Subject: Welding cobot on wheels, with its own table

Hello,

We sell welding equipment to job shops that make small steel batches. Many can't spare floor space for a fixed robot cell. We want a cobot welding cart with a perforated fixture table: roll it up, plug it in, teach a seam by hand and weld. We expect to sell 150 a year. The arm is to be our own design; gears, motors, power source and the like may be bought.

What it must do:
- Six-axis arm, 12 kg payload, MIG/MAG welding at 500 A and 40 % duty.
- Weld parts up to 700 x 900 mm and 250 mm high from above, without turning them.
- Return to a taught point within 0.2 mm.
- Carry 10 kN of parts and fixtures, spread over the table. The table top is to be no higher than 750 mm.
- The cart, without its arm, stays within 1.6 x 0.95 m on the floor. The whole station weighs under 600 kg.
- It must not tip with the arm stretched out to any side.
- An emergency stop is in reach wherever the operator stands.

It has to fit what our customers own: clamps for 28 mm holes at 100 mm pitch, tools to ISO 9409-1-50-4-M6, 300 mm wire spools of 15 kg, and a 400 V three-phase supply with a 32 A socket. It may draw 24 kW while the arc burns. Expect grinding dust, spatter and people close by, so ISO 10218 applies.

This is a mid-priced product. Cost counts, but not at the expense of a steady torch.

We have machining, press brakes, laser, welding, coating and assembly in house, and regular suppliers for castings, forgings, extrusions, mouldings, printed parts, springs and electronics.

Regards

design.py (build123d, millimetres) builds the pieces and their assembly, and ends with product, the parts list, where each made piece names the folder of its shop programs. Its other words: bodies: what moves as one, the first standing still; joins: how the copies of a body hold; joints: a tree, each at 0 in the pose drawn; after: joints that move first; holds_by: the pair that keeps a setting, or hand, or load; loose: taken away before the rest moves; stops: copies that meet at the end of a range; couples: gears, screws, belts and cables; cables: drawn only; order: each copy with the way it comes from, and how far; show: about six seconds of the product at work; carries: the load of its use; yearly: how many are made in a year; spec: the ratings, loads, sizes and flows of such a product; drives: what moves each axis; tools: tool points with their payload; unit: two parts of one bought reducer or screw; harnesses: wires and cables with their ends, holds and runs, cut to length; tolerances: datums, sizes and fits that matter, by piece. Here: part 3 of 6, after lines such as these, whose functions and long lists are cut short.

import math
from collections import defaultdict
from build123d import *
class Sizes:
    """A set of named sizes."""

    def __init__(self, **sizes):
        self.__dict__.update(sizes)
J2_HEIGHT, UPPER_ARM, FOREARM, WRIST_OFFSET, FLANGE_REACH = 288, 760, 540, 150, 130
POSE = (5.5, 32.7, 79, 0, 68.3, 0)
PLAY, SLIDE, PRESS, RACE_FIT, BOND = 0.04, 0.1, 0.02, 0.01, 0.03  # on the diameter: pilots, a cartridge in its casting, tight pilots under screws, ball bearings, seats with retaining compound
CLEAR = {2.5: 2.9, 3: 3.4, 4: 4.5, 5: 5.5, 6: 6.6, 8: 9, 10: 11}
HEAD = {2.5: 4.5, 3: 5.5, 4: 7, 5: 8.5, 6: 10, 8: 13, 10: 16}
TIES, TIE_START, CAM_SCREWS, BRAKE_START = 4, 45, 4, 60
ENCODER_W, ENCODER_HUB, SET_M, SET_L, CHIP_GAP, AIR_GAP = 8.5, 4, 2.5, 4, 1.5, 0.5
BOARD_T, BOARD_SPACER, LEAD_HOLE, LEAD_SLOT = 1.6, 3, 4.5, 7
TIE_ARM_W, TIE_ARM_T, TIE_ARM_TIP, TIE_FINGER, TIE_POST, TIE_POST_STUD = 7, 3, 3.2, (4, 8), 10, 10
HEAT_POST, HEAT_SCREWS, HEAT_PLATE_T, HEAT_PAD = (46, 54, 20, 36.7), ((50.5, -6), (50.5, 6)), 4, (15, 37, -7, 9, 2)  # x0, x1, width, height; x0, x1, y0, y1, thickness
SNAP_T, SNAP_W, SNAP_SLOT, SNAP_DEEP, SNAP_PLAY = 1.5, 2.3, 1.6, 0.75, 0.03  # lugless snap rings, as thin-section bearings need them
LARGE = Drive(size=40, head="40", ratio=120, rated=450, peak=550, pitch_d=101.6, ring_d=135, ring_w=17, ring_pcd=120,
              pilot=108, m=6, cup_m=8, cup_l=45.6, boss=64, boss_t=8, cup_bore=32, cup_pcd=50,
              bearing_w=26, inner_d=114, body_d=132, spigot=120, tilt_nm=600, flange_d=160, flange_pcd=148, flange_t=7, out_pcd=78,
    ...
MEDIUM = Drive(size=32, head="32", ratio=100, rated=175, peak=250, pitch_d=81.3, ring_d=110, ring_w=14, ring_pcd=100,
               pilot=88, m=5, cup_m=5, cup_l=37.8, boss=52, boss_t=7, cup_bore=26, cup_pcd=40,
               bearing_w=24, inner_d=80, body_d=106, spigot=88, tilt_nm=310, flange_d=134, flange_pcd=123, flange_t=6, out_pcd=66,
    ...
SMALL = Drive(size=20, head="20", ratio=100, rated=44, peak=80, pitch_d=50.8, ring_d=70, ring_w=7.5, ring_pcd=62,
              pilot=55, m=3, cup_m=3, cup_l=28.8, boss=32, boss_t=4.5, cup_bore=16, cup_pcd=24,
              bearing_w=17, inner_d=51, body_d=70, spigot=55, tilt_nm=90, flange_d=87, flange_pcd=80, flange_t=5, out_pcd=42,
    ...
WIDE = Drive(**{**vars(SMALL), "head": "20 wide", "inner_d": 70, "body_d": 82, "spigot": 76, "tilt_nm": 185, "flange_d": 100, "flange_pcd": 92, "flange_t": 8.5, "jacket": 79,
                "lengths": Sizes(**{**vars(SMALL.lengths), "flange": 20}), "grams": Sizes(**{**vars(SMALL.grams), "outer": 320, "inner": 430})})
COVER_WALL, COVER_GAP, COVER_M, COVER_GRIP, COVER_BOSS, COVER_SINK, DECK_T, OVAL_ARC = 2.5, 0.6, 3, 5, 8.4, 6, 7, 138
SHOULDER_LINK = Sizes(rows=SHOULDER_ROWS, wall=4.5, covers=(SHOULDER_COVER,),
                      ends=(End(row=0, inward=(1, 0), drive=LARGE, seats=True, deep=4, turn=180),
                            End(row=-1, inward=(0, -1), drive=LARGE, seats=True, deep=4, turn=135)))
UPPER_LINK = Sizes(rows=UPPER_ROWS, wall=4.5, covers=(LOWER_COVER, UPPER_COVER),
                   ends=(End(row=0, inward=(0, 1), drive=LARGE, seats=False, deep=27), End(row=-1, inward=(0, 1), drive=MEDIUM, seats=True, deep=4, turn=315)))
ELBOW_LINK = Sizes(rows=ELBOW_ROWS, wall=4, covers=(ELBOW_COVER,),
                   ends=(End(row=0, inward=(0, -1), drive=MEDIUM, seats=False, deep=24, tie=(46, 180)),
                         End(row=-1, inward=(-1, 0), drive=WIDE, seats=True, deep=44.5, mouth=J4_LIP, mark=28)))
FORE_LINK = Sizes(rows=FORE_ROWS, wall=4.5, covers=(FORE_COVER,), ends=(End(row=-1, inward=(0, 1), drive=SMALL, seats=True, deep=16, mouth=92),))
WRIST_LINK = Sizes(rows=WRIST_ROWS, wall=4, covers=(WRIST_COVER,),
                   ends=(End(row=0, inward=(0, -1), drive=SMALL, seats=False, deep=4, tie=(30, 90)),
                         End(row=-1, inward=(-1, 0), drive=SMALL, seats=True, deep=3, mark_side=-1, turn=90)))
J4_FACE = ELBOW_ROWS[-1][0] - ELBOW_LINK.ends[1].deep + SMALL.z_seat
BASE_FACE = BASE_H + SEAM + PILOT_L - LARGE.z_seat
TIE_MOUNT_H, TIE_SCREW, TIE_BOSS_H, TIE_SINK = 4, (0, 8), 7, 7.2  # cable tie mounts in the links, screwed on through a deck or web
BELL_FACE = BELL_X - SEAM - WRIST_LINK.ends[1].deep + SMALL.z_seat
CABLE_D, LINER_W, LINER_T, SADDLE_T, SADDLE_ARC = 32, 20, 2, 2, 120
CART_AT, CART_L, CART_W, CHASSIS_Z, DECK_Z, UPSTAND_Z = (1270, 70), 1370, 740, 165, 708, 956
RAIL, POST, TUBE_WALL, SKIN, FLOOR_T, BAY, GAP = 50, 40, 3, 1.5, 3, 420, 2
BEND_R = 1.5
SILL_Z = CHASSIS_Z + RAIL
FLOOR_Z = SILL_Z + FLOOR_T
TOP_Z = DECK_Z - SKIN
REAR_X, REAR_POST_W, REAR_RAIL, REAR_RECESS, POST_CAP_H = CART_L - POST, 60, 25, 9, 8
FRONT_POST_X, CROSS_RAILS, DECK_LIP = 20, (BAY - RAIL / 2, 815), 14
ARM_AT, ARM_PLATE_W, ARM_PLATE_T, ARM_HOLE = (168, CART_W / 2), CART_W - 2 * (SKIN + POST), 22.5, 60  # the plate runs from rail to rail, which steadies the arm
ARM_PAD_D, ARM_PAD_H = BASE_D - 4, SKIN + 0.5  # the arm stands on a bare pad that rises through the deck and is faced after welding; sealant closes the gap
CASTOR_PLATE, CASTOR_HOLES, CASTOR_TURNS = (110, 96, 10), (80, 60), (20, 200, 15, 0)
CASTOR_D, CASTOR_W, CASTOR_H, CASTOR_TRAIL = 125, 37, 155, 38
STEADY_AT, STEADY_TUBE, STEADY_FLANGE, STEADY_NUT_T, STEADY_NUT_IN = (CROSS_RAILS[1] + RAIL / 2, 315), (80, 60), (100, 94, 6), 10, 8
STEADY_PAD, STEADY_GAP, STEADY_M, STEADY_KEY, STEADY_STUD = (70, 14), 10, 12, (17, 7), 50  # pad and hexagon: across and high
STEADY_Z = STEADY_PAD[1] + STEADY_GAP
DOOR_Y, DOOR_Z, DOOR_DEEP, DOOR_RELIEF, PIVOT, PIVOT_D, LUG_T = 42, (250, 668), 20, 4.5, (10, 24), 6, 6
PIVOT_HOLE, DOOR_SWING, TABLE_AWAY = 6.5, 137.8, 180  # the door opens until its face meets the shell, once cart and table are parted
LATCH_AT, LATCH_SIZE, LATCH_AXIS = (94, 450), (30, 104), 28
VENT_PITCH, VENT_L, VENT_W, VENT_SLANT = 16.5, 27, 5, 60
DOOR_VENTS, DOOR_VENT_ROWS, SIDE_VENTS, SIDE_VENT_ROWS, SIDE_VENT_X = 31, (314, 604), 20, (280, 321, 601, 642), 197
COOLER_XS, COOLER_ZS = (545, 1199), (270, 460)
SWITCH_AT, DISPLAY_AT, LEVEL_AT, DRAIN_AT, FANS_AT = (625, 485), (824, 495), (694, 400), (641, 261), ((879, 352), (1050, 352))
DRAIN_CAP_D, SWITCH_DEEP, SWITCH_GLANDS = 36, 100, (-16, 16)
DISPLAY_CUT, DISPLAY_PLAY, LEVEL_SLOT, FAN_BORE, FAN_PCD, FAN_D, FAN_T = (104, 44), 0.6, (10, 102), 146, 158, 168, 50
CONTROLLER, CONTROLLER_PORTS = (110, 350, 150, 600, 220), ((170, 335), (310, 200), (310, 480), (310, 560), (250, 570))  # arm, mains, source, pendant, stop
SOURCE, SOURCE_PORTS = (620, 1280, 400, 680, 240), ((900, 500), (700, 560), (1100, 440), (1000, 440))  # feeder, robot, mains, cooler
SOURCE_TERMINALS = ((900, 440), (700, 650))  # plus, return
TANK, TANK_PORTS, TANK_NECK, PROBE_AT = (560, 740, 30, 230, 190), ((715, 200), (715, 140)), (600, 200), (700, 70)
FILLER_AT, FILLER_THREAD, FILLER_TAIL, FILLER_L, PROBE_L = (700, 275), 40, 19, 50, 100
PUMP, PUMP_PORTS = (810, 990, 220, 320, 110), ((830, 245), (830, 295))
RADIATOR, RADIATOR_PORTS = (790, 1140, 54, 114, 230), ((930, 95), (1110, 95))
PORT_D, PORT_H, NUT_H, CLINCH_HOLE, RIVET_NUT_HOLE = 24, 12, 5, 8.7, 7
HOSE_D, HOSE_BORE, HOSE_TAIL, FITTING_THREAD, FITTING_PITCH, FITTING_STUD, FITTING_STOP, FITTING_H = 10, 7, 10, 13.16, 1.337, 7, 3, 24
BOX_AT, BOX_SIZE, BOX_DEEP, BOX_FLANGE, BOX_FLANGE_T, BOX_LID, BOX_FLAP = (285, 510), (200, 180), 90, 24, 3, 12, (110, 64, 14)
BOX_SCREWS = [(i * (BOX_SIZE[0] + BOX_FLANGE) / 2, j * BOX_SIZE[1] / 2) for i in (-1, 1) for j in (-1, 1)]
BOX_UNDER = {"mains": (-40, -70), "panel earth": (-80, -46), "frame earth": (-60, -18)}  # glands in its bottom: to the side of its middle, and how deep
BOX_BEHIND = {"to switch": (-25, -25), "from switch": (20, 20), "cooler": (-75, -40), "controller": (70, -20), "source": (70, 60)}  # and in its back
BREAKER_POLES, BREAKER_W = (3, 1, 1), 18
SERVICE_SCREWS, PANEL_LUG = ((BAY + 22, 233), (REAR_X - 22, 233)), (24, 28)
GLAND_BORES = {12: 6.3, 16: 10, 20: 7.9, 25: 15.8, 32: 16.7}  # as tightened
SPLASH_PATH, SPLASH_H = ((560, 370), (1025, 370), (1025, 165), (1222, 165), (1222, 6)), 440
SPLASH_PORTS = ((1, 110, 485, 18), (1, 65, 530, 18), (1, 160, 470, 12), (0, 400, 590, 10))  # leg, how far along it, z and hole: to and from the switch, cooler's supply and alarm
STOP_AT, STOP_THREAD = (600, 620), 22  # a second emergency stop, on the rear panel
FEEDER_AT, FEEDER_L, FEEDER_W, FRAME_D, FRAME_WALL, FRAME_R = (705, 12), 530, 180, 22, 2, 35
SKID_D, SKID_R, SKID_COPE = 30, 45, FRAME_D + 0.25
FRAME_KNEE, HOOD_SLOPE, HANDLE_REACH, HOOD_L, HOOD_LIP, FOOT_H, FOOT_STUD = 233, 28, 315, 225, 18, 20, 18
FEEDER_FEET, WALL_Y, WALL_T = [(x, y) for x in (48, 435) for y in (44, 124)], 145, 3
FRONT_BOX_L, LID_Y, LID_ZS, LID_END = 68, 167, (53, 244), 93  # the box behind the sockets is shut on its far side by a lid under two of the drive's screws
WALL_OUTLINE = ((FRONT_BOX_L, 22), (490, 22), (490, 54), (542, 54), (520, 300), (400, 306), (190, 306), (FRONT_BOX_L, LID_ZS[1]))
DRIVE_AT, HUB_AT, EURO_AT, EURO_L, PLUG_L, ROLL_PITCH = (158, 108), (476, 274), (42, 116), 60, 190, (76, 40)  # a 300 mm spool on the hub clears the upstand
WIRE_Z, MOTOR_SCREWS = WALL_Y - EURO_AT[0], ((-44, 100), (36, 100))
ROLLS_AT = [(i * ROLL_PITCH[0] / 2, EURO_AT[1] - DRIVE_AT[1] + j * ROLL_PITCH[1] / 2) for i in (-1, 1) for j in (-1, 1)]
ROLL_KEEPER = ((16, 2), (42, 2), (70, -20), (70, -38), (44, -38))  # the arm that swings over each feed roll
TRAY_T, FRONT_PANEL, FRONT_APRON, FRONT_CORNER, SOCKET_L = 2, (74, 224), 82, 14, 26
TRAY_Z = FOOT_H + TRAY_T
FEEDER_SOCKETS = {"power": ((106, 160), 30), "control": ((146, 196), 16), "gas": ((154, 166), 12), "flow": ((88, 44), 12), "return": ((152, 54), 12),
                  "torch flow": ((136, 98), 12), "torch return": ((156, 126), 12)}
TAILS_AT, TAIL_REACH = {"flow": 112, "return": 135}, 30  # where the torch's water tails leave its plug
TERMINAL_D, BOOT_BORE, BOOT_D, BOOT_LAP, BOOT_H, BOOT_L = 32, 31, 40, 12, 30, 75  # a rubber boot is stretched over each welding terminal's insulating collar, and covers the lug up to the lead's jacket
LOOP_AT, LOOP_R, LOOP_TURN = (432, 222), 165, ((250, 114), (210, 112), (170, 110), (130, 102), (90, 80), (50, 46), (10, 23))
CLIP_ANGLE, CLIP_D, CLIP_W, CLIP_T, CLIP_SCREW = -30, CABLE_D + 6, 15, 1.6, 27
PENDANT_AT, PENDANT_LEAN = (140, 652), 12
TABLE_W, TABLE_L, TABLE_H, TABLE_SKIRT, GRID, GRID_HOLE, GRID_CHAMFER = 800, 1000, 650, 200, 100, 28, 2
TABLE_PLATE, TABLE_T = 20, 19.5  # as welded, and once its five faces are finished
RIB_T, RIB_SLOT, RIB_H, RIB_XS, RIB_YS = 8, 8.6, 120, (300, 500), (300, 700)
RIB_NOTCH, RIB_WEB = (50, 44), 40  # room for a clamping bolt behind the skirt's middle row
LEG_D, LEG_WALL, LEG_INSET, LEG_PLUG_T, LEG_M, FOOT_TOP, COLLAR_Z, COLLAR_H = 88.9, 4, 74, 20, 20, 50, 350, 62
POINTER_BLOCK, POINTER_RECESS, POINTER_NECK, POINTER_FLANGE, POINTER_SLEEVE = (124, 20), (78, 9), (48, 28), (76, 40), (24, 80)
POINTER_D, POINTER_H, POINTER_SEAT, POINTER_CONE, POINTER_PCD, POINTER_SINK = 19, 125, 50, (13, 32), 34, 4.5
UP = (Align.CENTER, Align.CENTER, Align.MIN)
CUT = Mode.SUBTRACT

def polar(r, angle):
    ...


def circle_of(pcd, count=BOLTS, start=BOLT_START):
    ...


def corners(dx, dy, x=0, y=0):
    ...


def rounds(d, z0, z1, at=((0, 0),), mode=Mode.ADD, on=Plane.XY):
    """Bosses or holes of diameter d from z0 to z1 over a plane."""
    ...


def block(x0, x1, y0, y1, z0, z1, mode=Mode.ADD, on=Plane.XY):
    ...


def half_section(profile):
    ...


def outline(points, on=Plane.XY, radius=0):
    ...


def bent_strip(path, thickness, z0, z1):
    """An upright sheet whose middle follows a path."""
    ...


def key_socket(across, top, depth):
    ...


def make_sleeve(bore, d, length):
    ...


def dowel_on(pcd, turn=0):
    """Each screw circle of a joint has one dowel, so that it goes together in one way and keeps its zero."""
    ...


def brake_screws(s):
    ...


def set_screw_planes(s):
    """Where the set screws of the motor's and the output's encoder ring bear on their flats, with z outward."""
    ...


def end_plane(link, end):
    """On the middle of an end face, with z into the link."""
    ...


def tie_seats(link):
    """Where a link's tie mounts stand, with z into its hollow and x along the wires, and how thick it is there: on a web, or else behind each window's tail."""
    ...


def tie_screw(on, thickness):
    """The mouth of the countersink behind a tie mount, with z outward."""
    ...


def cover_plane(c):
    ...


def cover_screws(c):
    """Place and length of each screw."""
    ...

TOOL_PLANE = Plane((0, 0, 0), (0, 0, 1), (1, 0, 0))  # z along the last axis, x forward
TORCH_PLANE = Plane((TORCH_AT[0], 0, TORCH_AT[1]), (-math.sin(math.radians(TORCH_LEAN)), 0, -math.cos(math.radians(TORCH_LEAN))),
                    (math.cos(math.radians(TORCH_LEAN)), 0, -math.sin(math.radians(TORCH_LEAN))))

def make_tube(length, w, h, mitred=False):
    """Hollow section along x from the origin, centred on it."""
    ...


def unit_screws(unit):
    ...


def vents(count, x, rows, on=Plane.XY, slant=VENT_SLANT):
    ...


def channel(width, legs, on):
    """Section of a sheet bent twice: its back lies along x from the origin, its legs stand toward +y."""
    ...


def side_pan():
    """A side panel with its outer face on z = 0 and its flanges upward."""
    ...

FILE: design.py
def make_service_panel():
    with BuildPart() as panel:
        add(side_pan())
        extrude(vents(DOOR_VENTS, (BAY + REAR_X) / 2, SIDE_VENT_ROWS), SKIN, mode=CUT)
        rounds(CLEAR[5], 0, SKIN, SERVICE_SCREWS, CUT)
    return panel.part


def make_sheet(width, height, thickness=SKIN):
    with BuildPart() as sheet:
        block(0, width, 0, height, 0, thickness)
    return sheet.part


def make_rear_panel():
    on, (w, h) = Plane.XY.shift_origin((BOX_AT[0] - REAR_POST_W, BOX_AT[1] - SILL_Z)), (size / 2 + 1 for size in BOX_SIZE)
    with BuildPart() as panel:
        add(make_sheet(CART_W - 2 * REAR_POST_W, DECK_Z - SILL_Z))
        rounds(STOP_THREAD + 0.3, 0, SKIN, [(STOP_AT[0] - REAR_POST_W, STOP_AT[1] - SILL_Z)], CUT)
        block(-w, w, -h - PORT_H, h, 0, SKIN, CUT, on)
        rounds(CLINCH_HOLE, 0, SKIN, BOX_SCREWS, CUT, on)
    return panel.part


def make_upstand_panel():
    """It laps the push rail's lower corner."""
    return make_sheet(CART_W - 2 * REAR_POST_W, UPSTAND_Z - POST_CAP_H - REAR_RAIL + 6 - DECK_Z)


def splash_port(leg, along, z):
    """In the middle of the wall's sheet, with z toward the wet side."""
    start, end = (Vector(*at, z) for at in SPLASH_PATH[leg:leg + 2])
    ahead = (end - start).normalized()
    return Plane(start + ahead * along, ahead, ahead.cross(Vector(0, 0, 1)))


def make_splash_wall():
    with BuildPart() as wall:
        with BuildLine(Plane.XY.offset(FLOOR_Z)) as path:
            FilletPolyline(*SPLASH_PATH, radius=BEND_R + SKIN / 2)
        with BuildSketch(Plane.YZ.offset(SPLASH_PATH[0][0])), Locations((SPLASH_PATH[0][1], FLOOR_Z + SPLASH_H / 2)):
            Rectangle(SKIN, SPLASH_H)
        sweep(path=path.line)
        for *at, d in SPLASH_PORTS:
            rounds(d, -SKIN, SKIN, mode=CUT, on=splash_port(*at))
    return wall.part


DOOR_W, DOOR_H = CART_W - 2 * (DOOR_Y + GAP), DOOR_Z[1] - DOOR_Z[0] - 2 * GAP
DOOR_PLANE = Plane((0, CART_W / 2, sum(DOOR_Z) / 2), (0, 1, 0), (1, 0, 0))  # its outer face, with z inward


def door_cuts():
    x, y = DOOR_PLANE.origin.Y, DOOR_PLANE.origin.Z
    with BuildSketch() as sketch:
        add(vents(DOOR_VENTS, 0, [z - y for z in DOOR_VENT_ROWS], slant=180 - VENT_SLANT))
        with Locations((LATCH_AT[0] - x, LATCH_AT[1] - y)):
            SlotOverall(LATCH_SIZE[1] - 6, LATCH_SIZE[0] - 6, rotation=90)
    return sketch.sketch


def make_door():
    """A pan with four flanges and open corners; the pivots pass the upper and lower flange."""
    w, h = DOOR_W - 2 * DOOR_RELIEF, DOOR_H - 2 * DOOR_RELIEF
    with BuildPart() as door:
        extrude(channel(DOOR_W, DOOR_DEEP, Plane.XZ.shift_origin((-DOOR_W / 2, 0, 0))), h / 2, both=True)
        extrude(channel(DOOR_H, DOOR_DEEP, Plane.YZ.shift_origin((0, -DOOR_H / 2, 0))), w / 2, both=True)
        extrude(door_cuts(), SKIN, mode=CUT)
        rounds(PIVOT_HOLE, -DOOR_H, DOOR_H, [(DOOR_W / 2 - PIVOT[1], PIVOT[0])], CUT, Plane.XZ)
    return door.part


def make_door_lug():
    """Welded behind the front shell: two carry the door's pivots."""
    with BuildPart() as lug:
        block(SKIN - PIVOT[0], FRONT_POST_X - PIVOT[0] - 1, -25, 12, 0, LUG_T)
        rounds(PIVOT_D, 0, LUG_T, mode=CUT)
    return lug.part


def make_panel_lug():  # each takes one of the service panel's lower screws
    with BuildPart() as lug:
        block(-PANEL_LUG[0] / 2, PANEL_LUG[0] / 2, 0, PANEL_LUG[1], 0, LUG_T)
        rounds(5, 0, LUG_T, [(0, SERVICE_SCREWS[0][1] - SILL_Z)], CUT)
    return lug.part


def make_door_stop():
    return make_sheet(14, 30, LUG_T)


def make_latch_case():
    with BuildPart() as case:
        with BuildSketch():
            SlotOverall(*LATCH_SIZE[::-1], rotation=90)
        extrude(amount=-3)
        with BuildSketch():
            SlotOverall(LATCH_SIZE[1] - 6, LATCH_SIZE[0] - 6, rotation=90)
        extrude(amount=20)
        rounds(10.1, -3, 20, [(0, LATCH_AXIS)], CUT)
        rounds(12, -4, -3, [(0, -38)])
    return case.part


def make_latch_bracket():
    with BuildPart() as bracket:
        with BuildSketch(Plane.XY.offset(SKIN)):
            SlotOverall(*LATCH_SIZE[::-1], rotation=90)
            SlotOverall(LATCH_SIZE[1] - 6, LATCH_SIZE[0] - 6, rotation=90, mode=CUT)
        extrude(amount=10)
    return bracket.part


def make_latch_handle():
    with BuildPart() as handle:
        with BuildSketch(Plane.XY.offset(-3.1)), Locations((0, -22)):
            SlotOverall(66, 16, rotation=90)
        extrude(amount=-4)
        rounds(10, -4, 21)
        block(-3.5, 3.5, -3.5, 3.5, 21, 32)
    return handle.part


def make_latch_tongue():
    """Turns behind the front post."""
    with BuildPart() as tongue:
        rounds(15, 20.1, FRONT_POST_X + POST + 4.5)
        block(-62, 0, -7.4, 7.4, FRONT_POST_X + POST + 0.5, FRONT_POST_X + POST + 4.5)
        add(make_latch_handle(), mode=CUT)
    return tongue.part


def make_castor_plate():
    with BuildPart() as plate:
        with BuildSketch():
            RectangleRounded(100, 85, 7.5)
        extrude(amount=-3)
        rounds(CLEAR[8], -3, 0, corners(*CASTOR_HOLES), CUT)
        revolve(half_section([(0, -3), (46, -3), (59, -8.4), (12, -8.4), (12, -17.1), (18, -17.1), (12, -20), (0, -20)]))
    return plate.part


CASTOR_AXLE = (-CASTOR_TRAIL, CASTOR_D / 2 - CASTOR_H)


def make_castor_yoke():
    x, z = CASTOR_AXLE
    with BuildPart() as fork:
        extrude(outline([(30, -14), (30, -26), (x + 10, z - 13), (x - 12, z - 11), (-66, -24), (-34, -24), (-30, -14)], Plane.XZ, 3), 25, both=True)
        block(-80, 40, -22, 22, -CASTOR_H, -17, CUT)
        revolve(half_section([(0, -14), (64, -14), (59, -8.5), (0, -8.5)]))
        rounds(12.1, -18, 0, mode=CUT)
        rounds(10, -25, 25, [CASTOR_AXLE], on=Plane.XZ)
        for side in (-1, 1):
            rounds(17, 25 * side, 31 * side, [CASTOR_AXLE], on=Plane.XZ)
        extrude(outline([(-50, -24), (-85, -26), (-108, -33), (-108, -36), (-85, -29), (-50, -27)], Plane.XZ), 22, both=True)
    return fork.part


def make_castor_wheel():
    half = CASTOR_W / 2
    with BuildPart() as wheel:
        revolve(half_section([(10.1, -21.9), (24, -21.9), (28, -8), (80, -8), (84, 1 - half), (96, 1 - half), (96, half - 1),
                              (84, half - 1), (80, 8), (28, 8), (24, 21.9), (10.1, 21.9)]))
    return wheel.part


def make_castor_tyre():
    with BuildPart() as tyre:
        Cylinder(CASTOR_D / 2, CASTOR_W)
        fillet(tyre.edges().filter_by(GeomType.CIRCLE), 7)
        Hole(48)
    return tyre.part


def make_steady_flange():
    with BuildPart() as flange:
        with BuildSketch():
            RectangleRounded(*STEADY_FLANGE[:2], 7.5)
            with GridLocations(*CASTOR_HOLES, 2, 2):
                Circle(CLEAR[8] / 2, mode=CUT)
        extrude(amount=STEADY_FLANGE[2])
    return flange.part


def make_steady_post():
    return make_tube(CASTOR_H - STEADY_FLANGE[2] - STEADY_Z, *STEADY_TUBE)


def make_steady_nut_plate():
    across, along = (side - 2 * TUBE_WALL - 0.3 for side in STEADY_TUBE)
    with BuildPart() as plate:
        with BuildSketch():
            RectangleRounded(along, across, 2)
            Circle(STEADY_M / 2, mode=CUT)
        extrude(amount=STEADY_NUT_T)
    return plate.part


def make_steady_foot():
    (side, high), (key, key_h) = STEADY_PAD, STEADY_KEY
    with BuildPart() as foot:
        with BuildSketch():
            RectangleRounded(side, side, 6)
        extrude(amount=high)
        chamfer(foot.edges().group_by(Axis.Z)[-1], 2)
        extrude(key_socket(key, high, 0), key_h)
        rounds(STEADY_M, high, high + key_h + STEADY_STUD)
    return foot.part


def make_grommet(d, sheet):
    with BuildPart() as grommet:
        revolve(half_section([(d - 6, 2, 1), (d + 7, 2, 1), (d + 7, 0), (d, 0), (d, -sheet), (d + 3, -sheet), (d, -sheet - 3), (d - 6, -sheet - 3, 1)]))
    return grommet.part


def make_panel_nut(thread):
    with BuildPart() as nut:
        extrude(key_socket(thread + 5, 0, 0), NUT_H)
        rounds(thread, 0, NUT_H, mode=CUT)
    return nut.part


def make_earth_stud():
    """With its lock washer and nut, which leave room for the lug."""
    with BuildPart() as stud:
        rounds(12, 0, 1)
        rounds(6, 0, 12)
        rounds(11, 2, 3)
        extrude(key_socket(10, 3, 0), NUT_H)
    return stud.part


def make_gland(thread):
    with BuildPart() as gland:
        rounds(thread, -9, 22)
        extrude(key_socket(thread + 5, 0, 0), 6)
        extrude(key_socket(thread + 4, 9, 0), 10)
        rounds(GLAND_BORES[thread], -9, 22, mode=CUT)
    return gland.part


# Units on the cooler's panel: its outer face is z = 0, with z outward
def make_main_switch():
    """Its terminals lie in a sealed case, which the cables leave through two glands."""
    with BuildPart() as switch:
        with BuildSketch(Plane.XY.offset(-SKIN)):
            RectangleRounded(68, 76, 6)
        extrude(amount=SKIN + 18 - SWITCH_DEEP)
        rounds(22, -SKIN, 4)
        block(-1.5, 1.5, 0, 12.6, -SKIN, 0)
        rounds(24, -SWITCH_DEEP, -SKIN, [(0, z) for z in SWITCH_GLANDS])
    return switch.part


def make_switch_front():
    with BuildPart() as front:
        with BuildSketch():
            RectangleRounded(76, 86, 4)
        extrude(amount=6)
        rounds(22, 0, 4, mode=CUT)
        rounds(10, 6, 20)
    return front.part


def make_switch_knob():
    with BuildPart() as knob:
        rounds(46, 6.1, 12)
        block(-6, 6, -26, 26, 12, 28)
        rounds(10.1, 6, 20.1, mode=CUT)
    return knob.part


def make_thermostat():
    w, h = DISPLAY_CUT
    with BuildPart() as unit:
        block(-w / 2 - 5, w / 2 + 5, -h / 2 - 5, h / 2 + 5, 0, 4)
        block(-w / 2, w / 2, -h / 2, h / 2, -70, 0)
        block(-46, 14, -15, 15, 3, 4, CUT)
        rounds(11, 4, 5, corners(18, 20, 35, 0))
    return unit.part


def make_thermostat_frame():
    """Slides on from behind and clamps the panel."""
    with BuildPart() as frame:
        with BuildSketch(Plane.XY.offset(-SKIN)):
            Rectangle(DISPLAY_CUT[0] + 10, DISPLAY_CUT[1] + 10)
            Rectangle(*DISPLAY_CUT, mode=CUT)
        extrude(amount=-10)
    return frame.part


def make_fan_frame():
    with BuildPart() as frame:
        revolve(half_section([(FAN_BORE, 0), (FAN_D, 0), (FAN_D, -8), (FAN_BORE + 4, -8), (FAN_BORE + 4, 5 - FAN_T),
                              (FAN_D, 5 - FAN_T), (FAN_D, -FAN_T), (FAN_BORE, -FAN_T)]))
        rounds(60, -FAN_T, 5 - FAN_T)
        rounds(8, -FAN_T, -15)
        for angle in (0, 90):
            block(-FAN_BORE / 2 - 1, FAN_BORE / 2 + 1, -3, 3, -FAN_T, 5 - FAN_T, on=Plane.XY.rotated((0, 0, angle)))
        rounds(4, -8, 0, circle_of(FAN_PCD, 2, 135), CUT)
    return frame.part


def make_fan_rotor():
    with BuildPart() as rotor:
        with Locations((0, 0, -23)), PolarLocations(46, 5):
            Box(42, 44, 1.5, rotation=(40, 0, 0))
        rounds(62, 5.2 - FAN_T, -3)
        rounds(8.1, -FAN_T, -14.9, mode=CUT)
    return rotor.part


def make_fan_guard():
    with BuildPart() as guard:
        with BuildSketch(Plane.XY.offset(1.5)):
            for r in range(74, 20, -7):
                Circle(r)
                Circle(r - 2, mode=CUT)
            Circle(18)
        extrude(amount=1.6)
        with BuildSketch():
            Rectangle(FAN_PCD, 4, rotation=135)
            Rectangle(FAN_BORE + 4, 2, rotation=45)
            with PolarLocations(FAN_PCD / 2, 2, 135):
                Circle(4.5)
                Circle(CLEAR[4] / 2, mode=CUT)
        extrude(amount=2)
    return guard.part


def make_drain_cap():
    with BuildPart() as cap:
        revolve(half_section([(20, 0), (DRAIN_CAP_D, 0), (DRAIN_CAP_D, 4), (28, 5), (28, 16, 2), (0, 16), (0, 10), (20, 10)]))
    return cap.part


def make_filler_neck():
    d, tail = FILLER_THREAD, FILLER_TAIL
    with BuildPart() as neck:
        revolve(half_section([(d - 8, 13), (d, 13), (d, 3), (d + 14, 3, 1), (d + 14, 0), (d, 0), (d, -12), (tail, -26), (tail, -FILLER_L),
                              (tail - 4, -FILLER_L), (tail - 4, -24), (d - 8, -12)]))
        block(1 - tail / 2, tail / 2 - 1, -0.6, 0.6, -FILLER_L, 4 - FILLER_L)  # catches what falls in
    return neck.part


def make_filler_cap():
    d = FILLER_THREAD
    with BuildPart() as cap:
        revolve(half_section([(d, 4), (d + 8, 4), (d + 8, 17, 1.5), (0, 17), (0, 13), (d, 13)]))
        rounds(4, 0, 17, circle_of(d + 10, 12), CUT)
    return cap.part


def make_probe():
    with BuildPart() as probe:
        extrude(key_socket(17, 0, 0), PORT_H)
        rounds(12, -10, 0)
        rounds(6, -PROBE_L, 0)
    return probe.part


def make_cart_stop():
    with BuildPart() as button:
        revolve(half_section([(0, -13), (STOP_THREAD, -13), (STOP_THREAD, 0), (29.5, 0), (29.5, 11, 1), (18, 11), (18, 20), (40, 20, 1), (40, 39, 6), (0, 39)]))
    return button.part


def make_stop_contacts():
    with BuildPart() as contacts:
        block(-15, 15, -15, 15, -19, -13)
        block(-10, 10, -19, 19, -47, -19)
    return contacts.part


# Units on the floor, in the cart's coordinates, and the distribution box
def unit_foot(unit):
    x0, x1, y0, y1, _ = unit
    block(x0 - 20, x1 + 20, y0, y1, FLOOR_Z, FLOOR_Z + 3)
    rounds(CLEAR[6], FLOOR_Z, FLOOR_Z + 3, unit_screws(unit), CUT)


def unit_case(unit, ports):
    """A case on its foot plate, with sockets or bosses on its top."""
    top = FLOOR_Z + unit[4]
    unit_foot(unit)
    block(*unit[:4], FLOOR_Z, top)
    rounds(PORT_D, top, top + PORT_H, ports)


def port_z(unit):
    return FLOOR_Z + unit[4] + PORT_H


def water_ports(unit, ports):
    rounds(FITTING_THREAD, port_z(unit) - PORT_H, port_z(unit), ports, CUT)


def make_hose_fitting():
    with BuildPart() as fitting:
        revolve(half_section([(0, -FITTING_STUD), (FITTING_THREAD, -FITTING_STUD, 0.8), (FITTING_THREAD, 0), (16.8, 0), (16.8, FITTING_H - 3, 0.6),
                              (HOSE_D + 4, FITTING_H - 3), (HOSE_D + 4, FITTING_H), (0, FITTING_H)]))
        extrude(key_socket(17, 0, 0), 5.5)
        rounds(HOSE_D + 0.2, FITTING_STOP, FITTING_H, mode=CUT)
    return fitting.part


def make_controller():
    with BuildPart() as box:
        unit_case(CONTROLLER, CONTROLLER_PORTS)
        for k in range(8):
            block(CONTROLLER[0], CONTROLLER[0] + 3, 200, 550, FLOOR_Z + 50 + 26 * k, FLOOR_Z + 60 + 26 * k, CUT)
    return box.part

def make_source():
    with BuildPart() as box:
        unit_case(SOURCE, SOURCE_PORTS)
        rounds(TERMINAL_D, FLOOR_Z + SOURCE[4], FLOOR_Z + SOURCE[4] + SOCKET_L, SOURCE_TERMINALS)
        for k in range(8):
            block(700, 1160, SOURCE[3] - 3, SOURCE[3], FLOOR_Z + 40 + 26 * k, FLOOR_Z + 50 + 26 * k, CUT)
    return box.part


def make_distributor():
    """On the rear panel's face, with z outward: sunk case, flange, and the screwed lid over its terminals, through which the breakers stand."""
    w, h = (size / 2 for size in BOX_SIZE)
    with BuildPart() as box:
        block(-w, w, -h, h, -BOX_DEEP, BOX_LID)
        with BuildSketch():
            RectangleRounded(2 * (w + BOX_FLANGE), 2 * (h + BOX_FLANGE), 6)
        extrude(amount=BOX_FLANGE_T)
        rounds(CLEAR[6], 0, BOX_FLANGE_T, BOX_SCREWS, CUT)
        rounds(9, BOX_LID - 2, BOX_LID, corners(2 * w - 20, 2 * h - 20), CUT)  # the lid's sunk screws
        rounds(PORT_D, -BOX_DEEP - PORT_H, -BOX_DEEP, BOX_BEHIND.values())
        rounds(PORT_D, h, h + PORT_H, BOX_UNDER.values(), on=Plane.XZ)
        for k, poles in enumerate(BREAKER_POLES):
            left = BREAKER_W * (sum(BREAKER_POLES[:k]) - sum(BREAKER_POLES) / 2)
            block(left + 0.5, left + BREAKER_W * poles - 0.5, -22.5, 22.5, BOX_LID, BOX_LID + 3)
            block(left + 4, left + BREAKER_W * poles - 4, 0, 7, BOX_LID, BOX_LID + 10)
    return box.part


def make_breaker_flap():
    w, h, deep = BOX_FLAP
    with BuildPart() as flap:
        block(-w / 2, w / 2, -h / 2, h / 2, BOX_LID, BOX_LID + deep)
        block(2 - w / 2, w / 2 - 2, 2 - h / 2, h / 2 - 2, BOX_LID, BOX_LID + deep - 2, CUT)
        block(-15, 15, -h / 2 - 8, -h / 2, BOX_LID + deep - 2, BOX_LID + deep)
    return flap.part


def make_tank():
    """With the tail for its filler hose, sight tube, drain and the lug that the panel is screwed to."""
    top, (x, z) = FLOOR_Z + TANK[4], LEVEL_AT
    with BuildPart() as tank:
        unit_case(TANK, TANK_PORTS)
        water_ports(TANK, TANK_PORTS)
        rounds(FILLER_TAIL, top, top + PORT_H, [TANK_NECK])
        rounds(12, top - 12, top, [PROBE_AT], CUT)
        rounds(10, top - PROBE_L - 5, top, [PROBE_AT], CUT)
        rounds(14, z - 60, z + 60, [(x, 10)])
        rounds(10, -10, -TANK[2], [(x, z - 52)], on=Plane.XZ)
        rounds(20, 10, -TANK[2], [DRAIN_AT], on=Plane.XZ)
        block(COOLER_XS[0] - 8, TANK[0] + 5, SKIN, TANK[2] + 5, COOLER_ZS[0] - 12, COOLER_ZS[1] + 12)
        rounds(5, -SKIN, -SKIN - 12, [(COOLER_XS[0], z) for z in COOLER_ZS], CUT, Plane.XZ)
    return tank.part


def make_pump():
    x0, x1, y0, y1, h = PUMP
    middle = [((y0 + y1) / 2, FLOOR_Z + h / 2)]
    with BuildPart() as pump:
        unit_foot(PUMP)
        block(x0 + 60, x1 - 10, y0 + 25, y1 - 25, FLOOR_Z, FLOOR_Z + 20)
        rounds(96, x0 + 45, x1, middle, on=Plane.YZ)
        rounds(84, x0, x0 + 45, middle, on=Plane.YZ)
        rounds(PORT_D, FLOOR_Z + h / 2, port_z(PUMP), PUMP_PORTS)
        water_ports(PUMP, PUMP_PORTS)
    return pump.part


def make_radiator():
    x0, x1, y0, y1, h = RADIATOR
    with BuildPart() as radiator:
        unit_case(RADIATOR, RADIATOR_PORTS)
        water_ports(RADIATOR, RADIATOR_PORTS)
        with Locations(((x0 + x1) / 2, (y0 + y1) / 2, FLOOR_Z + h / 2 + 10)), GridLocations(13, 0, 25, 1):
            Box(10, y1 - y0, h - 60, mode=CUT)
        block(COOLER_XS[1] - 8, COOLER_XS[1] + 8, SKIN, y0 + 4, COOLER_ZS[0] - 12, COOLER_ZS[1] + 12)
        block(x1, COOLER_XS[1], y0, y0 + 4, COOLER_ZS[0], FLOOR_Z + h)
        rounds(5, -SKIN, -SKIN - 12, [(COOLER_XS[1], z) for z in COOLER_ZS], CUT, Plane.XZ)
    return radiator.part


PENDANT_FACE = Plane((-52, 0, 98), (0, -1, 0), (math.sin(math.radians(PENDANT_LEAN)), 0, math.cos(math.radians(PENDANT_LEAN))))  # y runs down its slope


def make_pendant_case():
    with BuildPart() as case:
        extrude(outline([(0, 0), (200, 0), (206, 120), (-12, 120), (-4, 70)], Plane.XZ, 10), 66, both=True)
        chamfer(case.faces().filter_by(Axis.Y).edges(), 6)
        split(bisect_by=PENDANT_FACE, keep=Keep.BOTTOM)
        rounds(18, 195, 220, [(0, 20)], on=Plane.YZ)
        block(-20, 3, -16, 16, 52, 78, CUT)  # recess for its data socket
    return case.part


def make_pendant_bezel():
    with BuildPart() as bezel:
        with BuildSketch(), Locations((0, 143)):
            RectangleRounded(150, 286, 24)
        extrude(amount=8)
        block(-60, 60, 125, 270, 6, 8, CUT)
    return bezel.part


def make_pendant_screen():
    with BuildPart() as screen:
        block(-60, 60, 125, 270, 6, 7.5)
    return screen.part


def make_stop_button():
    with BuildPart() as button:
        revolve(half_section([(0, 0), (34, 0), (34, 5), (22, 6), (22, 11), (32, 12), (30, 26, 3), (0, 26)]))
    return button.part


# ---------------------------------------------------------------- wire feeder
def handle_path():
    x, z = polar(HANDLE_REACH, HOOD_SLOPE)
    side = [(0, TRAY_Z), (0, FRAME_KNEE), (x, FRAME_KNEE + z)]
    return [(x, 0, z) for x, z in side] + [(x, FEEDER_W, z) for x, z in side[::-1]]


def skid_path():
    return [(x, y, TRAY_Z + SKID_D / 2) for x, y in ((WALL_T, 0), (FEEDER_L, 0), (FEEDER_L, FEEDER_W), (WALL_T, FEEDER_W))]


def bent_tube(points, d, radius):
    with BuildPart() as tube:
        with BuildLine() as path:
            FilletPolyline(*points, radius=radius)
        with BuildSketch(Plane(points[0], z_dir=Vector(points[1]) - Vector(points[0]))):
            Circle(d / 2)
            Circle(d / 2 - FRAME_WALL, mode=CUT)
        sweep(path=path.line)
    return tube.part


def make_feeder_handle():
    return bent_tube(handle_path(), FRAME_D, FRAME_R)


def make_feeder_skid():
    """Both ends are coped to the handle's posts."""
    with BuildPart() as skid:
        add(bent_tube(skid_path(), SKID_D, SKID_R))
        rounds(SKID_COPE, 0, FRAME_KNEE, [(0, 0), (0, FEEDER_W)], CUT)
    return skid.part


def make_feeder_tray():
    edge = FRAME_D / 2 + 2
    with BuildPart() as tray:
        extrude(outline([(-edge, -edge), (FEEDER_L - FRAME_R, -edge), (FEEDER_L - FRAME_R, FEEDER_W + edge), (-edge, FEEDER_W + edge)], radius=12), TRAY_T)
        rounds(CLEAR[6], 0, TRAY_T, FEEDER_FEET, CUT)
    return tray.part


def make_feeder_hood():
    with BuildPart() as hood:
        extrude(channel(FEEDER_W + FRAME_D + 2 * SKIN, HOOD_LIP, Plane((0, FEEDER_W + FRAME_D / 2 + SKIN, SKIN), (0, -1, 0), (1, 0, 0))), HOOD_L)
    return hood.part


def drive_screws():
    return corners(150, 80, *DRIVE_AT) + [(DRIVE_AT[0] + x, DRIVE_AT[1] + y) for x, y in MOTOR_SCREWS]


def hub_screws():
    return [(HUB_AT[0] + x, HUB_AT[1] + z) for x, z in circle_of(36, 2, 0)]


def make_feeder_wall():
    with BuildPart() as wall:
        extrude(outline(WALL_OUTLINE, radius=3), WALL_T)
        rounds(CLEAR[6], 0, WALL_T, drive_screws() + hub_screws(), CUT)
    return wall.part


def make_feeder_front():
    """The box's face, and an apron under the torch's plug."""
    near, far, (side, top) = FRAME_D / 2, FEEDER_W - FRAME_D / 2, FRONT_PANEL
    with BuildPart() as front:
        with BuildSketch() as sketch:
            add(outline([(near, TRAY_Z), (far, TRAY_Z), (far, top), (side, top), (side, FRONT_APRON), (near, FRONT_APRON)]))
            fillet(sketch.vertices().sort_by_distance(FRONT_PANEL)[1:], 2)
            fillet(sketch.vertices().sort_by_distance(FRONT_PANEL)[0], FRONT_CORNER)
        extrude(amount=WALL_T)
        for at, d in FEEDER_SOCKETS.values():
            rounds(d + 0.3, 0, WALL_T, [at], CUT)
    return front.part


def box_path():
    side, top = FRONT_PANEL[0] + SKIN / 2, FRONT_PANEL[1] - SKIN / 2
    with BuildLine() as path:
        FilletPolyline((side, TRAY_Z), (side, top), (LID_Y - 1, top), radius=FRONT_CORNER - SKIN / 2)
    return path.wire()


def make_feeder_box():
    """Near side and roof of the box."""
    return bent_strip(box_path(), SKIN, WALL_T, FRONT_BOX_L)


def lid_path():
    outer, inner, step = LID_Y + SKIN / 2, WALL_Y + WALL_T + SKIN / 2, FRONT_BOX_L + SKIN / 2
    with BuildLine() as path:
        FilletPolyline((WALL_T + 0.5, outer), (step, outer), (step, inner), (LID_END, inner), radius=BEND_R + SKIN / 2)
    return path.wire()


def make_feeder_lid():
    with BuildPart() as lid:
        add(bent_strip(lid_path(), SKIN, *LID_ZS))
        rounds(CLEAR[6], 0, -FEEDER_W, drive_screws()[:2], CUT, Plane.XZ)
    return lid.part


def make_panel_socket(d):
    """Bulkhead socket or coupling, pushed through the panel from z < 0."""
    with BuildPart() as socket:
        revolve(half_section([(0, WALL_T + 9), (d, WALL_T + 9, 0.5), (d, 0), (d + 8, 0), (d + 8, -5, 1), (d + 2, -5), (d + 2, -SOCKET_L, 1), (0, -SOCKET_L)]))
    return socket.part


def make_hose_coupling():
    with BuildPart() as coupling:
        add(make_panel_socket(12))
        rounds(HOSE_BORE, -SOCKET_L - HOSE_TAIL, WALL_T + 9 + HOSE_TAIL)
    return coupling.part


def make_terminal_boot():
    with BuildPart() as boot:
        revolve(half_section([(0, 0), (BOOT_BORE, 0), (BOOT_BORE, -BOOT_LAP, 1), (BOOT_D, -BOOT_LAP), (BOOT_D, BOOT_H, 4), (0, BOOT_H)]))
        with Locations(Plane.YZ.location * Pos(0, BOOT_H / 2)):
            Cone(BOOT_H / 2 - 1, 10.5, BOOT_L, align=UP)
    return boot.part


def clip_screw():
    x, y = polar(LOOP_R + CLIP_SCREW, CLIP_ANGLE)
    return LOOP_AT[0] + x, LOOP_AT[1] + y


def make_loop_clip():
    with BuildPart() as clip:
        block(0, CLIP_SCREW + CLIP_W / 2, -CLIP_W / 2, CLIP_W / 2, 0, CLIP_T)
        rounds(CLIP_D, -CLIP_W / 2, CLIP_W / 2, [(0, CLIP_D / 2)], on=Plane.XZ)
        rounds(CABLE_D, -CLIP_W, CLIP_W, [(0, CLIP_D / 2)], CUT, Plane.XZ)
        rounds(CLEAR[6], 0, CLIP_T, [(CLIP_SCREW, 0)], CUT)
    return clip.part


# The wire drive stands on the feeder's wall, with z toward the near side
def make_drive_body():
    with BuildPart() as body:
        block(-88, 88, -62, 62, 0, WIRE_Z - 12)
        extrude(outline([(-88, 62), (-88, -20), (-78, -62), (78, -62), (88, -20), (88, 62)], Plane.XY.offset(WIRE_Z - 12), 6), 28)
        block(-66, 66, -50, 50, WIRE_Z - 8, WALL_Y, CUT)
        rounds(10, 0, WIRE_Z + 14, ROLLS_AT)
        rounds(6, 0, 12, corners(150, 80), CUT)
        rounds(18, -62, -80, [(-72, WIRE_Z), (72, WIRE_Z)], on=Plane.XZ)  # pressure screws
        rounds(6, 80, 125, [(EURO_AT[1] - DRIVE_AT[1], WIRE_Z)], on=Plane.YZ)
        rounds(9, WIRE_Z + 13, WALL_Y, [(-10, 56), (10, 56), *corners(154, 70, 0, 5)], CUT)  # sunk pivots of the pressure arms, and screws
        block(-1, 1, 50, 62, WIRE_Z - 8, WALL_Y, CUT)  # between the two arms
        block(-88, 88, EURO_AT[1] - DRIVE_AT[1] + 6, EURO_AT[1] - DRIVE_AT[1] + 8, WIRE_Z + 6, WALL_Y, CUT)  # and under them
        block(-14, 14, -6, 22, WIRE_Z - 8, WIRE_Z + 8)  # middle wire guide
        for side in (-1, 1):
            extrude(outline([(side * x, y) for x, y in ROLL_KEEPER], Plane.XY.offset(WIRE_Z + 13), 4), 3, (0, 0, 1))
    return body.part


def make_drive_motor():
    with BuildPart() as motor:
        rounds(136, 0, 80, [(-4, 76)])
        chamfer(motor.edges().filter_by(GeomType.CIRCLE), 6)
        block(-88, 88, -62, 62, 0, 90, CUT)
        rounds(6, 0, 12, MOTOR_SCREWS, CUT)
    return motor.part


def make_feed_roll():
    """With its knurled cap; the vee grooves of a pair close on 1.2 mm wire."""
    with BuildPart() as roll:
        revolve(half_section([(10.1, -7.9), (39.6, -7.9), (39.6, -0.6), (38.4, 0), (39.6, 0.6), (39.6, 8, 1), (22, 8), (22, 12), (10.1, 12)]))
    return roll.part


def make_feeder_foot():
    with BuildPart() as foot:
        rounds(25, 0, FOOT_H)
        rounds(6, -FOOT_STUD, FOOT_H + FOOT_STUD)
    return foot.part


def make_euro_socket():
    with BuildPart() as socket:
        revolve(half_section([(0, -12), (36, -12), (36, 0), (44, 0, 2), (44, 24), (24, 26), (24, EURO_L), (0, EURO_L)]))
    return socket.part


def tail_plane(use):
    """On the torch plug's axis, with z toward the coupling of one water tail."""
    return Plane((0, 0, -TAILS_AT[use]), (0, 0, 1), Vector(FEEDER_SOCKETS["torch " + use][0]) - Vector(EURO_AT))


def make_euro_plug():
    with BuildPart() as plug:
        revolve(half_section([(0, -14), (36, -14), (36, 0), (52, 0, 2), (52, -30), (46, -32), (44, -130), (CABLE_D + 2, -PLUG_L), (0, -PLUG_L)]))
        for use in ("flow", "return"):
            rounds(HOSE_D + 4, 0, TAIL_REACH, on=tail_plane(use))  # moulded round the hose
    return plug.part


def make_spool_axle():
    with BuildPart() as axle:
        revolve(half_section([(0, 0), (50, 0), (50, 12), (20, 12), (20, 120), (0, 120)]))
        rounds(6, 0, 12, circle_of(36, 2, 0), CUT)
    return axle.part


def make_spool_hub():
    """For 300 mm spools to ISO 544, bore 50.5 and 103 wide, with its brake nut."""
    with BuildPart() as hub:
        revolve(half_section([(0, 120.1), (20.1, 120.1), (20.1, 12.1), (52, 12.1), (52, 2), (76, 2), (76, 16, 2),
                              (50, 16), (50, 120), (58, 120), (58, 132, 3), (0, 132)]))
        extrude(outline([(8, 132), (8, 139), (-30, 139), (-46, 150), (-49, 146), (-32, 132)], Plane.YZ), 5, both=True)  # the spool's latch
    return hub.part


# ---------------------------------------------------------------- table
def top_holes():
    return [(x, y) for x in range(GRID // 2, TABLE_W, GRID) for y in range(GRID // 2, TABLE_L, GRID)]


def skirt_holes(length):
    return [(x, z) for z in (50, 150) for x in range(GRID // 2, length, GRID)] + [(x, 100) for x in range(GRID, length, GRID)]


def grid_plate(x0, x1, height, holes):
    with BuildPart() as plate:
        block(x0, x1, 0, height, 0, TABLE_T)
        with Locations(*[(x, y, TABLE_T) for x, y in holes]):
            CounterSinkHole(GRID_HOLE / 2, GRID_HOLE / 2 + GRID_CHAMFER, TABLE_T, 90)
    return plate.part


def make_table_top():
    return grid_plate(0, TABLE_W, TABLE_L, top_holes())


def make_short_skirt():
    return grid_plate(0, TABLE_W, TABLE_SKIRT - TABLE_T, skirt_holes(TABLE_W))


def make_long_skirt():
    return grid_plate(TABLE_T, TABLE_L - TABLE_T, TABLE_SKIRT - TABLE_T, skirt_holes(TABLE_L))


def table_rib(length, crossings, notch_from):
    stations = (TABLE_T + RIB_NOTCH[0], *crossings, length - TABLE_T - RIB_NOTCH[0])
    with BuildPart() as rib:
        block(TABLE_T, length - TABLE_T, 0, RIB_H, 0, RIB_T)
        for x in crossings:
            block(x - RIB_SLOT / 2, x + RIB_SLOT / 2, notch_from, RIB_H / 2, 0, RIB_T, CUT)
        with BuildSketch():
            for a, b in zip(stations, stations[1:]):
                with Locations(((a + b) / 2, RIB_H / 2)):
                    SlotOverall(b - a - 2 * RIB_WEB, RIB_H / 2)
            with Locations(*[(x, RIB_H + TABLE_T - GRID) for x in (TABLE_T, length - TABLE_T)]):
                RectangleRounded(2 * RIB_NOTCH[0], RIB_NOTCH[1], 8)
        extrude(amount=RIB_T, mode=CUT)
    return rib.part


def make_long_rib():
    return table_rib(TABLE_L, RIB_YS, 0)


def make_short_rib():
    return table_rib(TABLE_W, RIB_XS, RIB_H)


def make_corner_plate():
    with BuildPart() as plate:
        with BuildSketch():
            Rectangle(2 * (LEG_INSET - TABLE_T), 2 * (LEG_INSET - TABLE_T))
            Circle(LEG_M / 2, mode=CUT)
        extrude(amount=LEG_PLUG_T)
    return plate.part


LEG_L = TABLE_H - TABLE_SKIRT - FOOT_TOP


def make_leg():
    return make_sleeve(LEG_D - 2 * LEG_WALL, LEG_D, LEG_L)


def make_leg_plug():
    return make_sleeve(LEG_M, LEG_D - 2 * LEG_WALL - 0.3, LEG_PLUG_T)


def make_levelling_foot():
    with BuildPart() as foot:
        revolve(half_section([(0, 0), (LEG_D + 4, 0, 5), (LEG_D + 4, 22), (LEG_D + 1, FOOT_TOP), (LEG_M, FOOT_TOP), (LEG_M, FOOT_TOP + 50), (0, FOOT_TOP + 50)]))
    return foot.part


def make_pointer_block():
    with BuildPart() as plate:
        with BuildSketch():
            RectangleRounded(POINTER_BLOCK[0], POINTER_BLOCK[0], 4)
        extrude(amount=POINTER_BLOCK[1])
        rounds(*POINTER_RECESS, POINTER_BLOCK[1], mode=CUT)
        rounds(CLEAR[4], 0, POINTER_BLOCK[1], circle_of(POINTER_PCD, 2, 0), CUT)  # screws from below
        rounds(HEAD[4] + 0.5, 0, POINTER_SINK, circle_of(POINTER_PCD, 2, 0), CUT)
    return plate.part


def pointer_foot_profile():
    (neck, under), (flange, over), (sleeve, top), bore = POINTER_NECK, POINTER_FLANGE, POINTER_SLEEVE, POINTER_D
    return [(0, 0), (neck, 0, 0.5), (neck, under), (flange, under, 0.5), (flange, over, 0.5), (sleeve, over), (sleeve, top, 0.5), (bore, top, 0.5), (bore, POINTER_SEAT), (0, POINTER_SEAT)]


def make_pointer_foot():
    with BuildPart() as foot:
        revolve(half_section(pointer_foot_profile()))
        rounds(4, 0, 10, circle_of(POINTER_PCD, 2, 0), CUT)
        rounds(3.3, 0, 12, circle_of(POINTER_PCD, 2, 0), CUT)
    return foot.part


def pointer_profile():
    shank, held, shoulder = POINTER_D - SLIDE, POINTER_SLEEVE[1] - POINTER_SEAT, POINTER_H - POINTER_CONE[1]
    return [(0, 0), (shank, 0, 1), (shank, held), (POINTER_D, held + 1), (POINTER_D, shoulder, 1), (POINTER_CONE[0], shoulder), (1.5, POINTER_H), (0, POINTER_H)]


def make_pointer():
    """The point on which the tool centre is taught."""
    with BuildPart() as pointer:
        revolve(half_section(pointer_profile()))
    return pointer.part


def make_earth_clamp():
    """Its bolt locks in a hole of the table."""
    with BuildPart() as clamp:
        revolve(half_section([(0, -TABLE_T), (GRID_HOLE, -TABLE_T, 1), (GRID_HOLE, 0), (44, 0), (44, 18, 3), (0, 18)]))
        rounds(17, 0, 45, [(0, 9)], on=Plane.YZ)
    return clamp.part


# ---------------------------------------------------------------- places, joins and order of assembly
CART = Pos(*CART_AT)
FEEDER = CART * Pos(*FEEDER_AT, DECK_Z)
PENDANT = CART * Pos(*PENDANT_AT, DECK_Z)
BASE = CART * Pos(*ARM_AT, TOP_Z + ARM_PAD_H)
SHOULDER = BASE * Rot(0, 0, 180 + POSE[0]) * Pos(0, 0, J2_HEIGHT) * Rot(0, -90, 0)
UPPER = SHOULDER * Rot(0, POSE[1], 0)
ELBOW = UPPER * Pos(UPPER_ARM, 0, 0) * Rot(0, POSE[2], 0)
FORE = ELBOW * Rot(POSE[3], 0, 0)
WRIST = FORE * Pos(FOREARM, -WRIST_OFFSET, 0) * Rot(0, POSE[4], 0)
FLANGE = WRIST * Rot(POSE[5], 0, 0)
TOOL = FLANGE * TOOL_PLANE.location
TORCH = FLANGE * TORCH_PLANE.location
HUB = FORE * Plane.YZ.offset(J4_FACE).location
FLIP, WORLD = Rot(180, 0, 0), Pos()
X, Y, Z = Vector(1, 0, 0), Vector(0, 1, 0), Vector(0, 0, 1)
PLACES, BODIES, JOINS, SPINDLES = defaultdict(list), defaultdict(list, cart=[]), [], []


def spot(frame, *at):
    return tuple((frame * Pos(*at)).position)


def way(frame, direction=Z):
    return tuple(round(v, 6) for v in (frame * Pos(direction)).position - frame.position)


def place(piece, at, body="cart", **joins):
    """Adds a copy of a piece and returns its name; each keyword is a kind of join and the copies joined to."""
    PLACES[piece].append(at)
    name = f"{piece}-{len(PLACES[piece])}"
    BODIES[body].append(name)
    JOINS.extend([name, other, kind] for kind, others in joins.items() for other in ([others] if isinstance(others, str) else others))
    return name


def spindle(name, frame, **more):
    """Gives a swivel, or the moving part of a bought unit, a body, which turns about a frame's z."""
    SPINDLES.append({"name": name, "type": "hinge", "on": "cart", "moves": name, "at": spot(frame), "axis": way(frame), **more})
    return name


def put(names, frame=WORLD, direction=Z, travel=60):
    return {"put": [names] if isinstance(names, str) else list(names), "from": way(frame, direction), "travel": travel}


def led(step, *moves):
    """The step with further straight moves on its way out."""
    return {"put": step["put"], "path": [tuple(Vector(step["from"]) * step["travel"]), *map(tuple, moves)]}


def first(*names):
    return {"put": list(names)}


def group(name, steps, *coming):
    return [{"group": name, "steps": steps}, put("@" + name, *coming)]


def screws(d, length, frame, at, z=0, body="cart", under=False, kind="Screw"):
    """A step that drives screws along a frame's -z (from under: +z), their heads bearing at z."""
    names = [place(f"{kind} M{d:g}x{length}", frame * Pos(x, y, z) * (FLIP if under else WORLD), body) for x, y in at]
    return put(names, frame, -Z if under else Z, length + 2)


def seated(frame, link, k):
    """The frame of the cartridge in one end of a link."""
    end = link.ends[k]
    return frame * end_plane(link, end).location * Pos(0, 0, end.deep - end.drive.z_seat) * Rot(0, 0, end.turn)


def driven(frame, link):
    """The same frame, as it turns with the link on the output."""
    return frame * end_plane(link, link.ends[0]).location * Pos(0, 0, link.ends[0].deep) * FLIP


AXES = [Sizes(name="J1", drive=LARGE, case="shoulder", output="cart", at=seated(SHOULDER, SHOULDER_LINK, 0), out=BASE * Pos(0, 0, BASE_FACE), axis=way(BASE)),
        Sizes(name="J2", drive=LARGE, case="shoulder", output="upper arm", at=seated(SHOULDER, SHOULDER_LINK, 1),
              out=driven(UPPER, UPPER_LINK), axis=way(UPPER, Y)),
        Sizes(name="J3", drive=MEDIUM, case="upper arm", output="elbow", at=seated(UPPER, UPPER_LINK, 1), out=driven(ELBOW, ELBOW_LINK), axis=way(ELBOW, Y)),
        Sizes(name="J4", drive=WIDE, case="elbow", output="forearm", at=seated(ELBOW, ELBOW_LINK, 1), out=HUB * FLIP, axis=way(FORE, X)),
        Sizes(name="J5", drive=SMALL, case="forearm", output="wrist", at=seated(FORE, FORE_LINK, 0), out=driven(WRIST, WRIST_LINK), axis=way(WRIST, Y)),
        Sizes(name="J6", drive=SMALL, case="wrist", output="flange", at=seated(WRIST, WRIST_LINK, 1), out=TOOL * Pos(0, 0, BELL_FACE) * FLIP, axis=way(TOOL))]
LINKS = ("cart", "shoulder", "upper arm", "elbow", "forearm", "wrist", "flange")


def joint_dowel(s):
    return f"Dowel {s.m}x{2 * s.sensor_front}"


def fit_cartridge(j):
    """Builds a joint's cartridge aside, butters it with gap filler, pushes it into its casting and screws it down."""
    s, at, rotor, n = j.drive, j.at, f"{j.name} rotor", j.drive.lengths

    def fixed(piece, size=s.size, **joins):
        return place(f"{piece} {size}", at, j.case, **joins)

    def fast(piece, **joins):
        return place(f"{piece} {s.size}", j.out, rotor, **joins)

    def slow(piece, size=s.size, **joins):
        return place(f"{piece} {size}", j.out, j.output, **joins)

    def stacked(piece, z, *spots):
        return [place(piece, at * Pos(x, y, z), j.case) for x, y in spots or [(0, 0)]]

    def rear(*names):
        return put(names, at, Z, s.z_top + 10)

    def front(*names):
        return put(names, at, -Z, s.z_top + 10)

    def set_screw(k, body):
        on = j.out * set_screw_planes(s)[k].offset(SET_L).location
        return put(place(f"Set screw M{SET_M}x{SET_L}", on, body), on, Z, 30)

    outer, inner = fixed("Roller bearing outer", s.head), slow("Roller bearing inner", s.head)
    tube, carrier, shaft, j.cam, j.cup = slow("Output tube", press=inner), fixed("Stator carrier"), fast("Rotor shaft"), fast("Wave generator"), slow("Flexspline")
    sensor, j.carrier = fixed("Torque sensor", s.head, press=outer), carrier
    j.gauge, j.stator, j.windings = fixed("Strain gauges", glue=sensor), fixed("Stator", glue=carrier), fixed("Windings")
    j.rotor, j.brake = fast("Rotor", glue=shaft), fixed("Brake")
    (j.reader,), (j.board,) = stacked(f"Encoder head {s.size}", s.z_reader), stacked(s.board.name, s.z_board)
    j.tie_arm, = stacked(f"Tie arm {s.board.d}", s.z_top + TIE_POST)
    # The large bearing is the fixed one, with a shoulder and a snap ring for each race; the small pair floats on the tube
    large = at * Pos(0, 0, s.z_large)
    motor = [first(carrier), front(place(f"Bearing {s.large} outer", large, j.case, glue=carrier), place(f"Bearing {s.large} inner", large, rotor, press=shaft)),
             front(place(f"Bore snap ring {s.large_d}", large * Pos(0, 0, -SNAP_T), j.case, snap=carrier)), front(fixed("Lip seal", press=carrier)), front(shaft),
             rear(place(f"Shaft snap ring {s.large_bore}", large * Pos(0, 0, s.large_w), rotor, snap=shaft))]
    for small in (at * Pos(0, 0, s.z_shaft + s.small_w), at * Pos(0, 0, s.z_shaft)):
        motor.append(front(place(f"Bearing {s.small} outer", small, rotor, press=shaft), place(f"Bearing {s.small} inner", small, j.output)))
    motor += [front(j.cam), screws(s.cam_m, n.cam, j.out, circle_of(s.cam_pcd, CAM_SCREWS, 0), s.z_ring, rotor, True), rear(j.rotor), rear(j.stator, j.windings)]
    posts, sleeve = circle_of(s.board.pcd, 3, 0), slow("Cable sleeve", snap=tube)
    steps = [first(outer, inner), front(tube), front(place(joint_dowel(s), j.out * Pos(*dowel_on(s.out_pcd)[0], -s.sensor_front), j.output, press=inner)),
             rear(slow("Friction shim")), rear(j.cup), screws(s.cup_m, n.cup, j.out, circle_of(s.cup_pcd), s.bearing_w + s.boss_t, j.output),
             rear(sensor), {"put": [j.gauge], "in_place": "wound"}, rear(fixed("Circular spline")), *group(f"{j.name} motor", motor, at, Z, s.z_top),
             screws(s.m, n.ring, at, circle_of(s.ring_pcd), s.z_carrier + s.carrier_t, j.case),
             rear(fixed("End shield")), screws(s.tie_m, n.tie, at, circle_of(s.tie_pcd, TIES, TIE_START), s.z_brake, j.case),
             rear(j.brake, fast("Brake disc")), screws(s.brake_m, n.brake, at, brake_screws(s), s.z_brake + s.brake_w - s.brake_m, j.case),
             rear(fast("Motor encoder ring")), set_screw(0, rotor), rear(slow("Output encoder ring")), set_screw(1, j.output),
             rear(*stacked(f"Standoff {s.standoff}", s.z_brake, *posts)), rear(j.reader), rear(*stacked(f"Spacer {BOARD_SPACER}", s.z_reader + BOARD_T, *posts)),
             rear(j.board), screws(3, 12, at, posts[1:], s.z_top, j.case), rear(sleeve)]
    if s is LARGE:
        z = s.z_brake + HEAT_POST[3]
        plate, = stacked("Heat plate", z)
        steps += [rear(*stacked("Heat post", s.z_brake)),
                  *group(f"{j.name} heat plate", [first(plate), front(place("Heat pad", at * Pos(0, 0, z), j.case, glue=plate))], at),
                  screws(3, 45, at, HEAT_SCREWS, z + HEAT_PLATE_T, j.case)]
    steps += [rear(*stacked(f"Standoff {TIE_POST}", s.z_top, posts[0])), rear(j.tie_arm), screws(3, 8, at, posts[:1], s.z_top + TIE_POST + TIE_ARM_T, j.case)]
    if j is AXES[-1]:
        steps.append(front(place("Lead bung", j.out * Pos(0, 0, 4), j.output, press=sleeve)))
    steps.append({"put": [fixed("Gap filler", glue=carrier)], "in_place": "poured"})
    dowel = place(joint_dowel(s), at * Pos(*dowel_on(s.flange_pcd)[0], s.bearing_w + 0.5), j.case, press=j.case.capitalize() + "-1")
    return [front(dowel), *group(j.name, steps, at, -Z, s.z_top + 40), screws(s.m, n.flange, at, circle_of(s.flange_pcd), s.bearing_w - s.flange_t, j.case, True),
            front(fixed("V-ring", s.head, press=outer))]


def output_screws(j):
    return screws(j.drive.out_m, j.drive.lengths.out, j.out, circle_of(j.drive.out_pcd), -j.drive.web, j.output, True)


def fit_cover(frame, c, body):
    at = frame * cover_plane(c).location
    steps = [put(place(c.name + " gasket", at, body), at), put(place(c.name, at, body), at, Z, 80)]
    names = [place(f"Screw M{COVER_M}x{length}", at * Pos(u, v, length - COVER_GRIP), body) for (u, v), length in cover_screws(c)]
    return [*steps, put(names, at, Z, 40)]


def fit_link(piece, frame, link):
    """A link with its tie mounts, each of which comes in through the nearest window."""
    body = piece.lower()
    steps = [first(place(piece, frame, body))]
    for on, thickness in tie_seats(link):
        window = min((Plane(cover_plane(c).location * Pos(c.window[1] / 2, 0)) for c in link.covers), key=lambda w: (w.origin - on.origin).length)
        lifted, at = on.offset(12).origin, frame * on.location
        under = window.from_local_coords((0, 0, window.to_local_coords(lifted).Z))
        steps += [led(put(place("Tie mount", at, body), at, Z, 12), way(frame, under - lifted), way(frame, window.z_dir * 150)),
                  screws(3, 12, frame * tie_screw(on, thickness).location, [(0, 0)], 1.12 * 3 - TIE_SINK / 2, body, kind="Sunk screw")]
    return steps
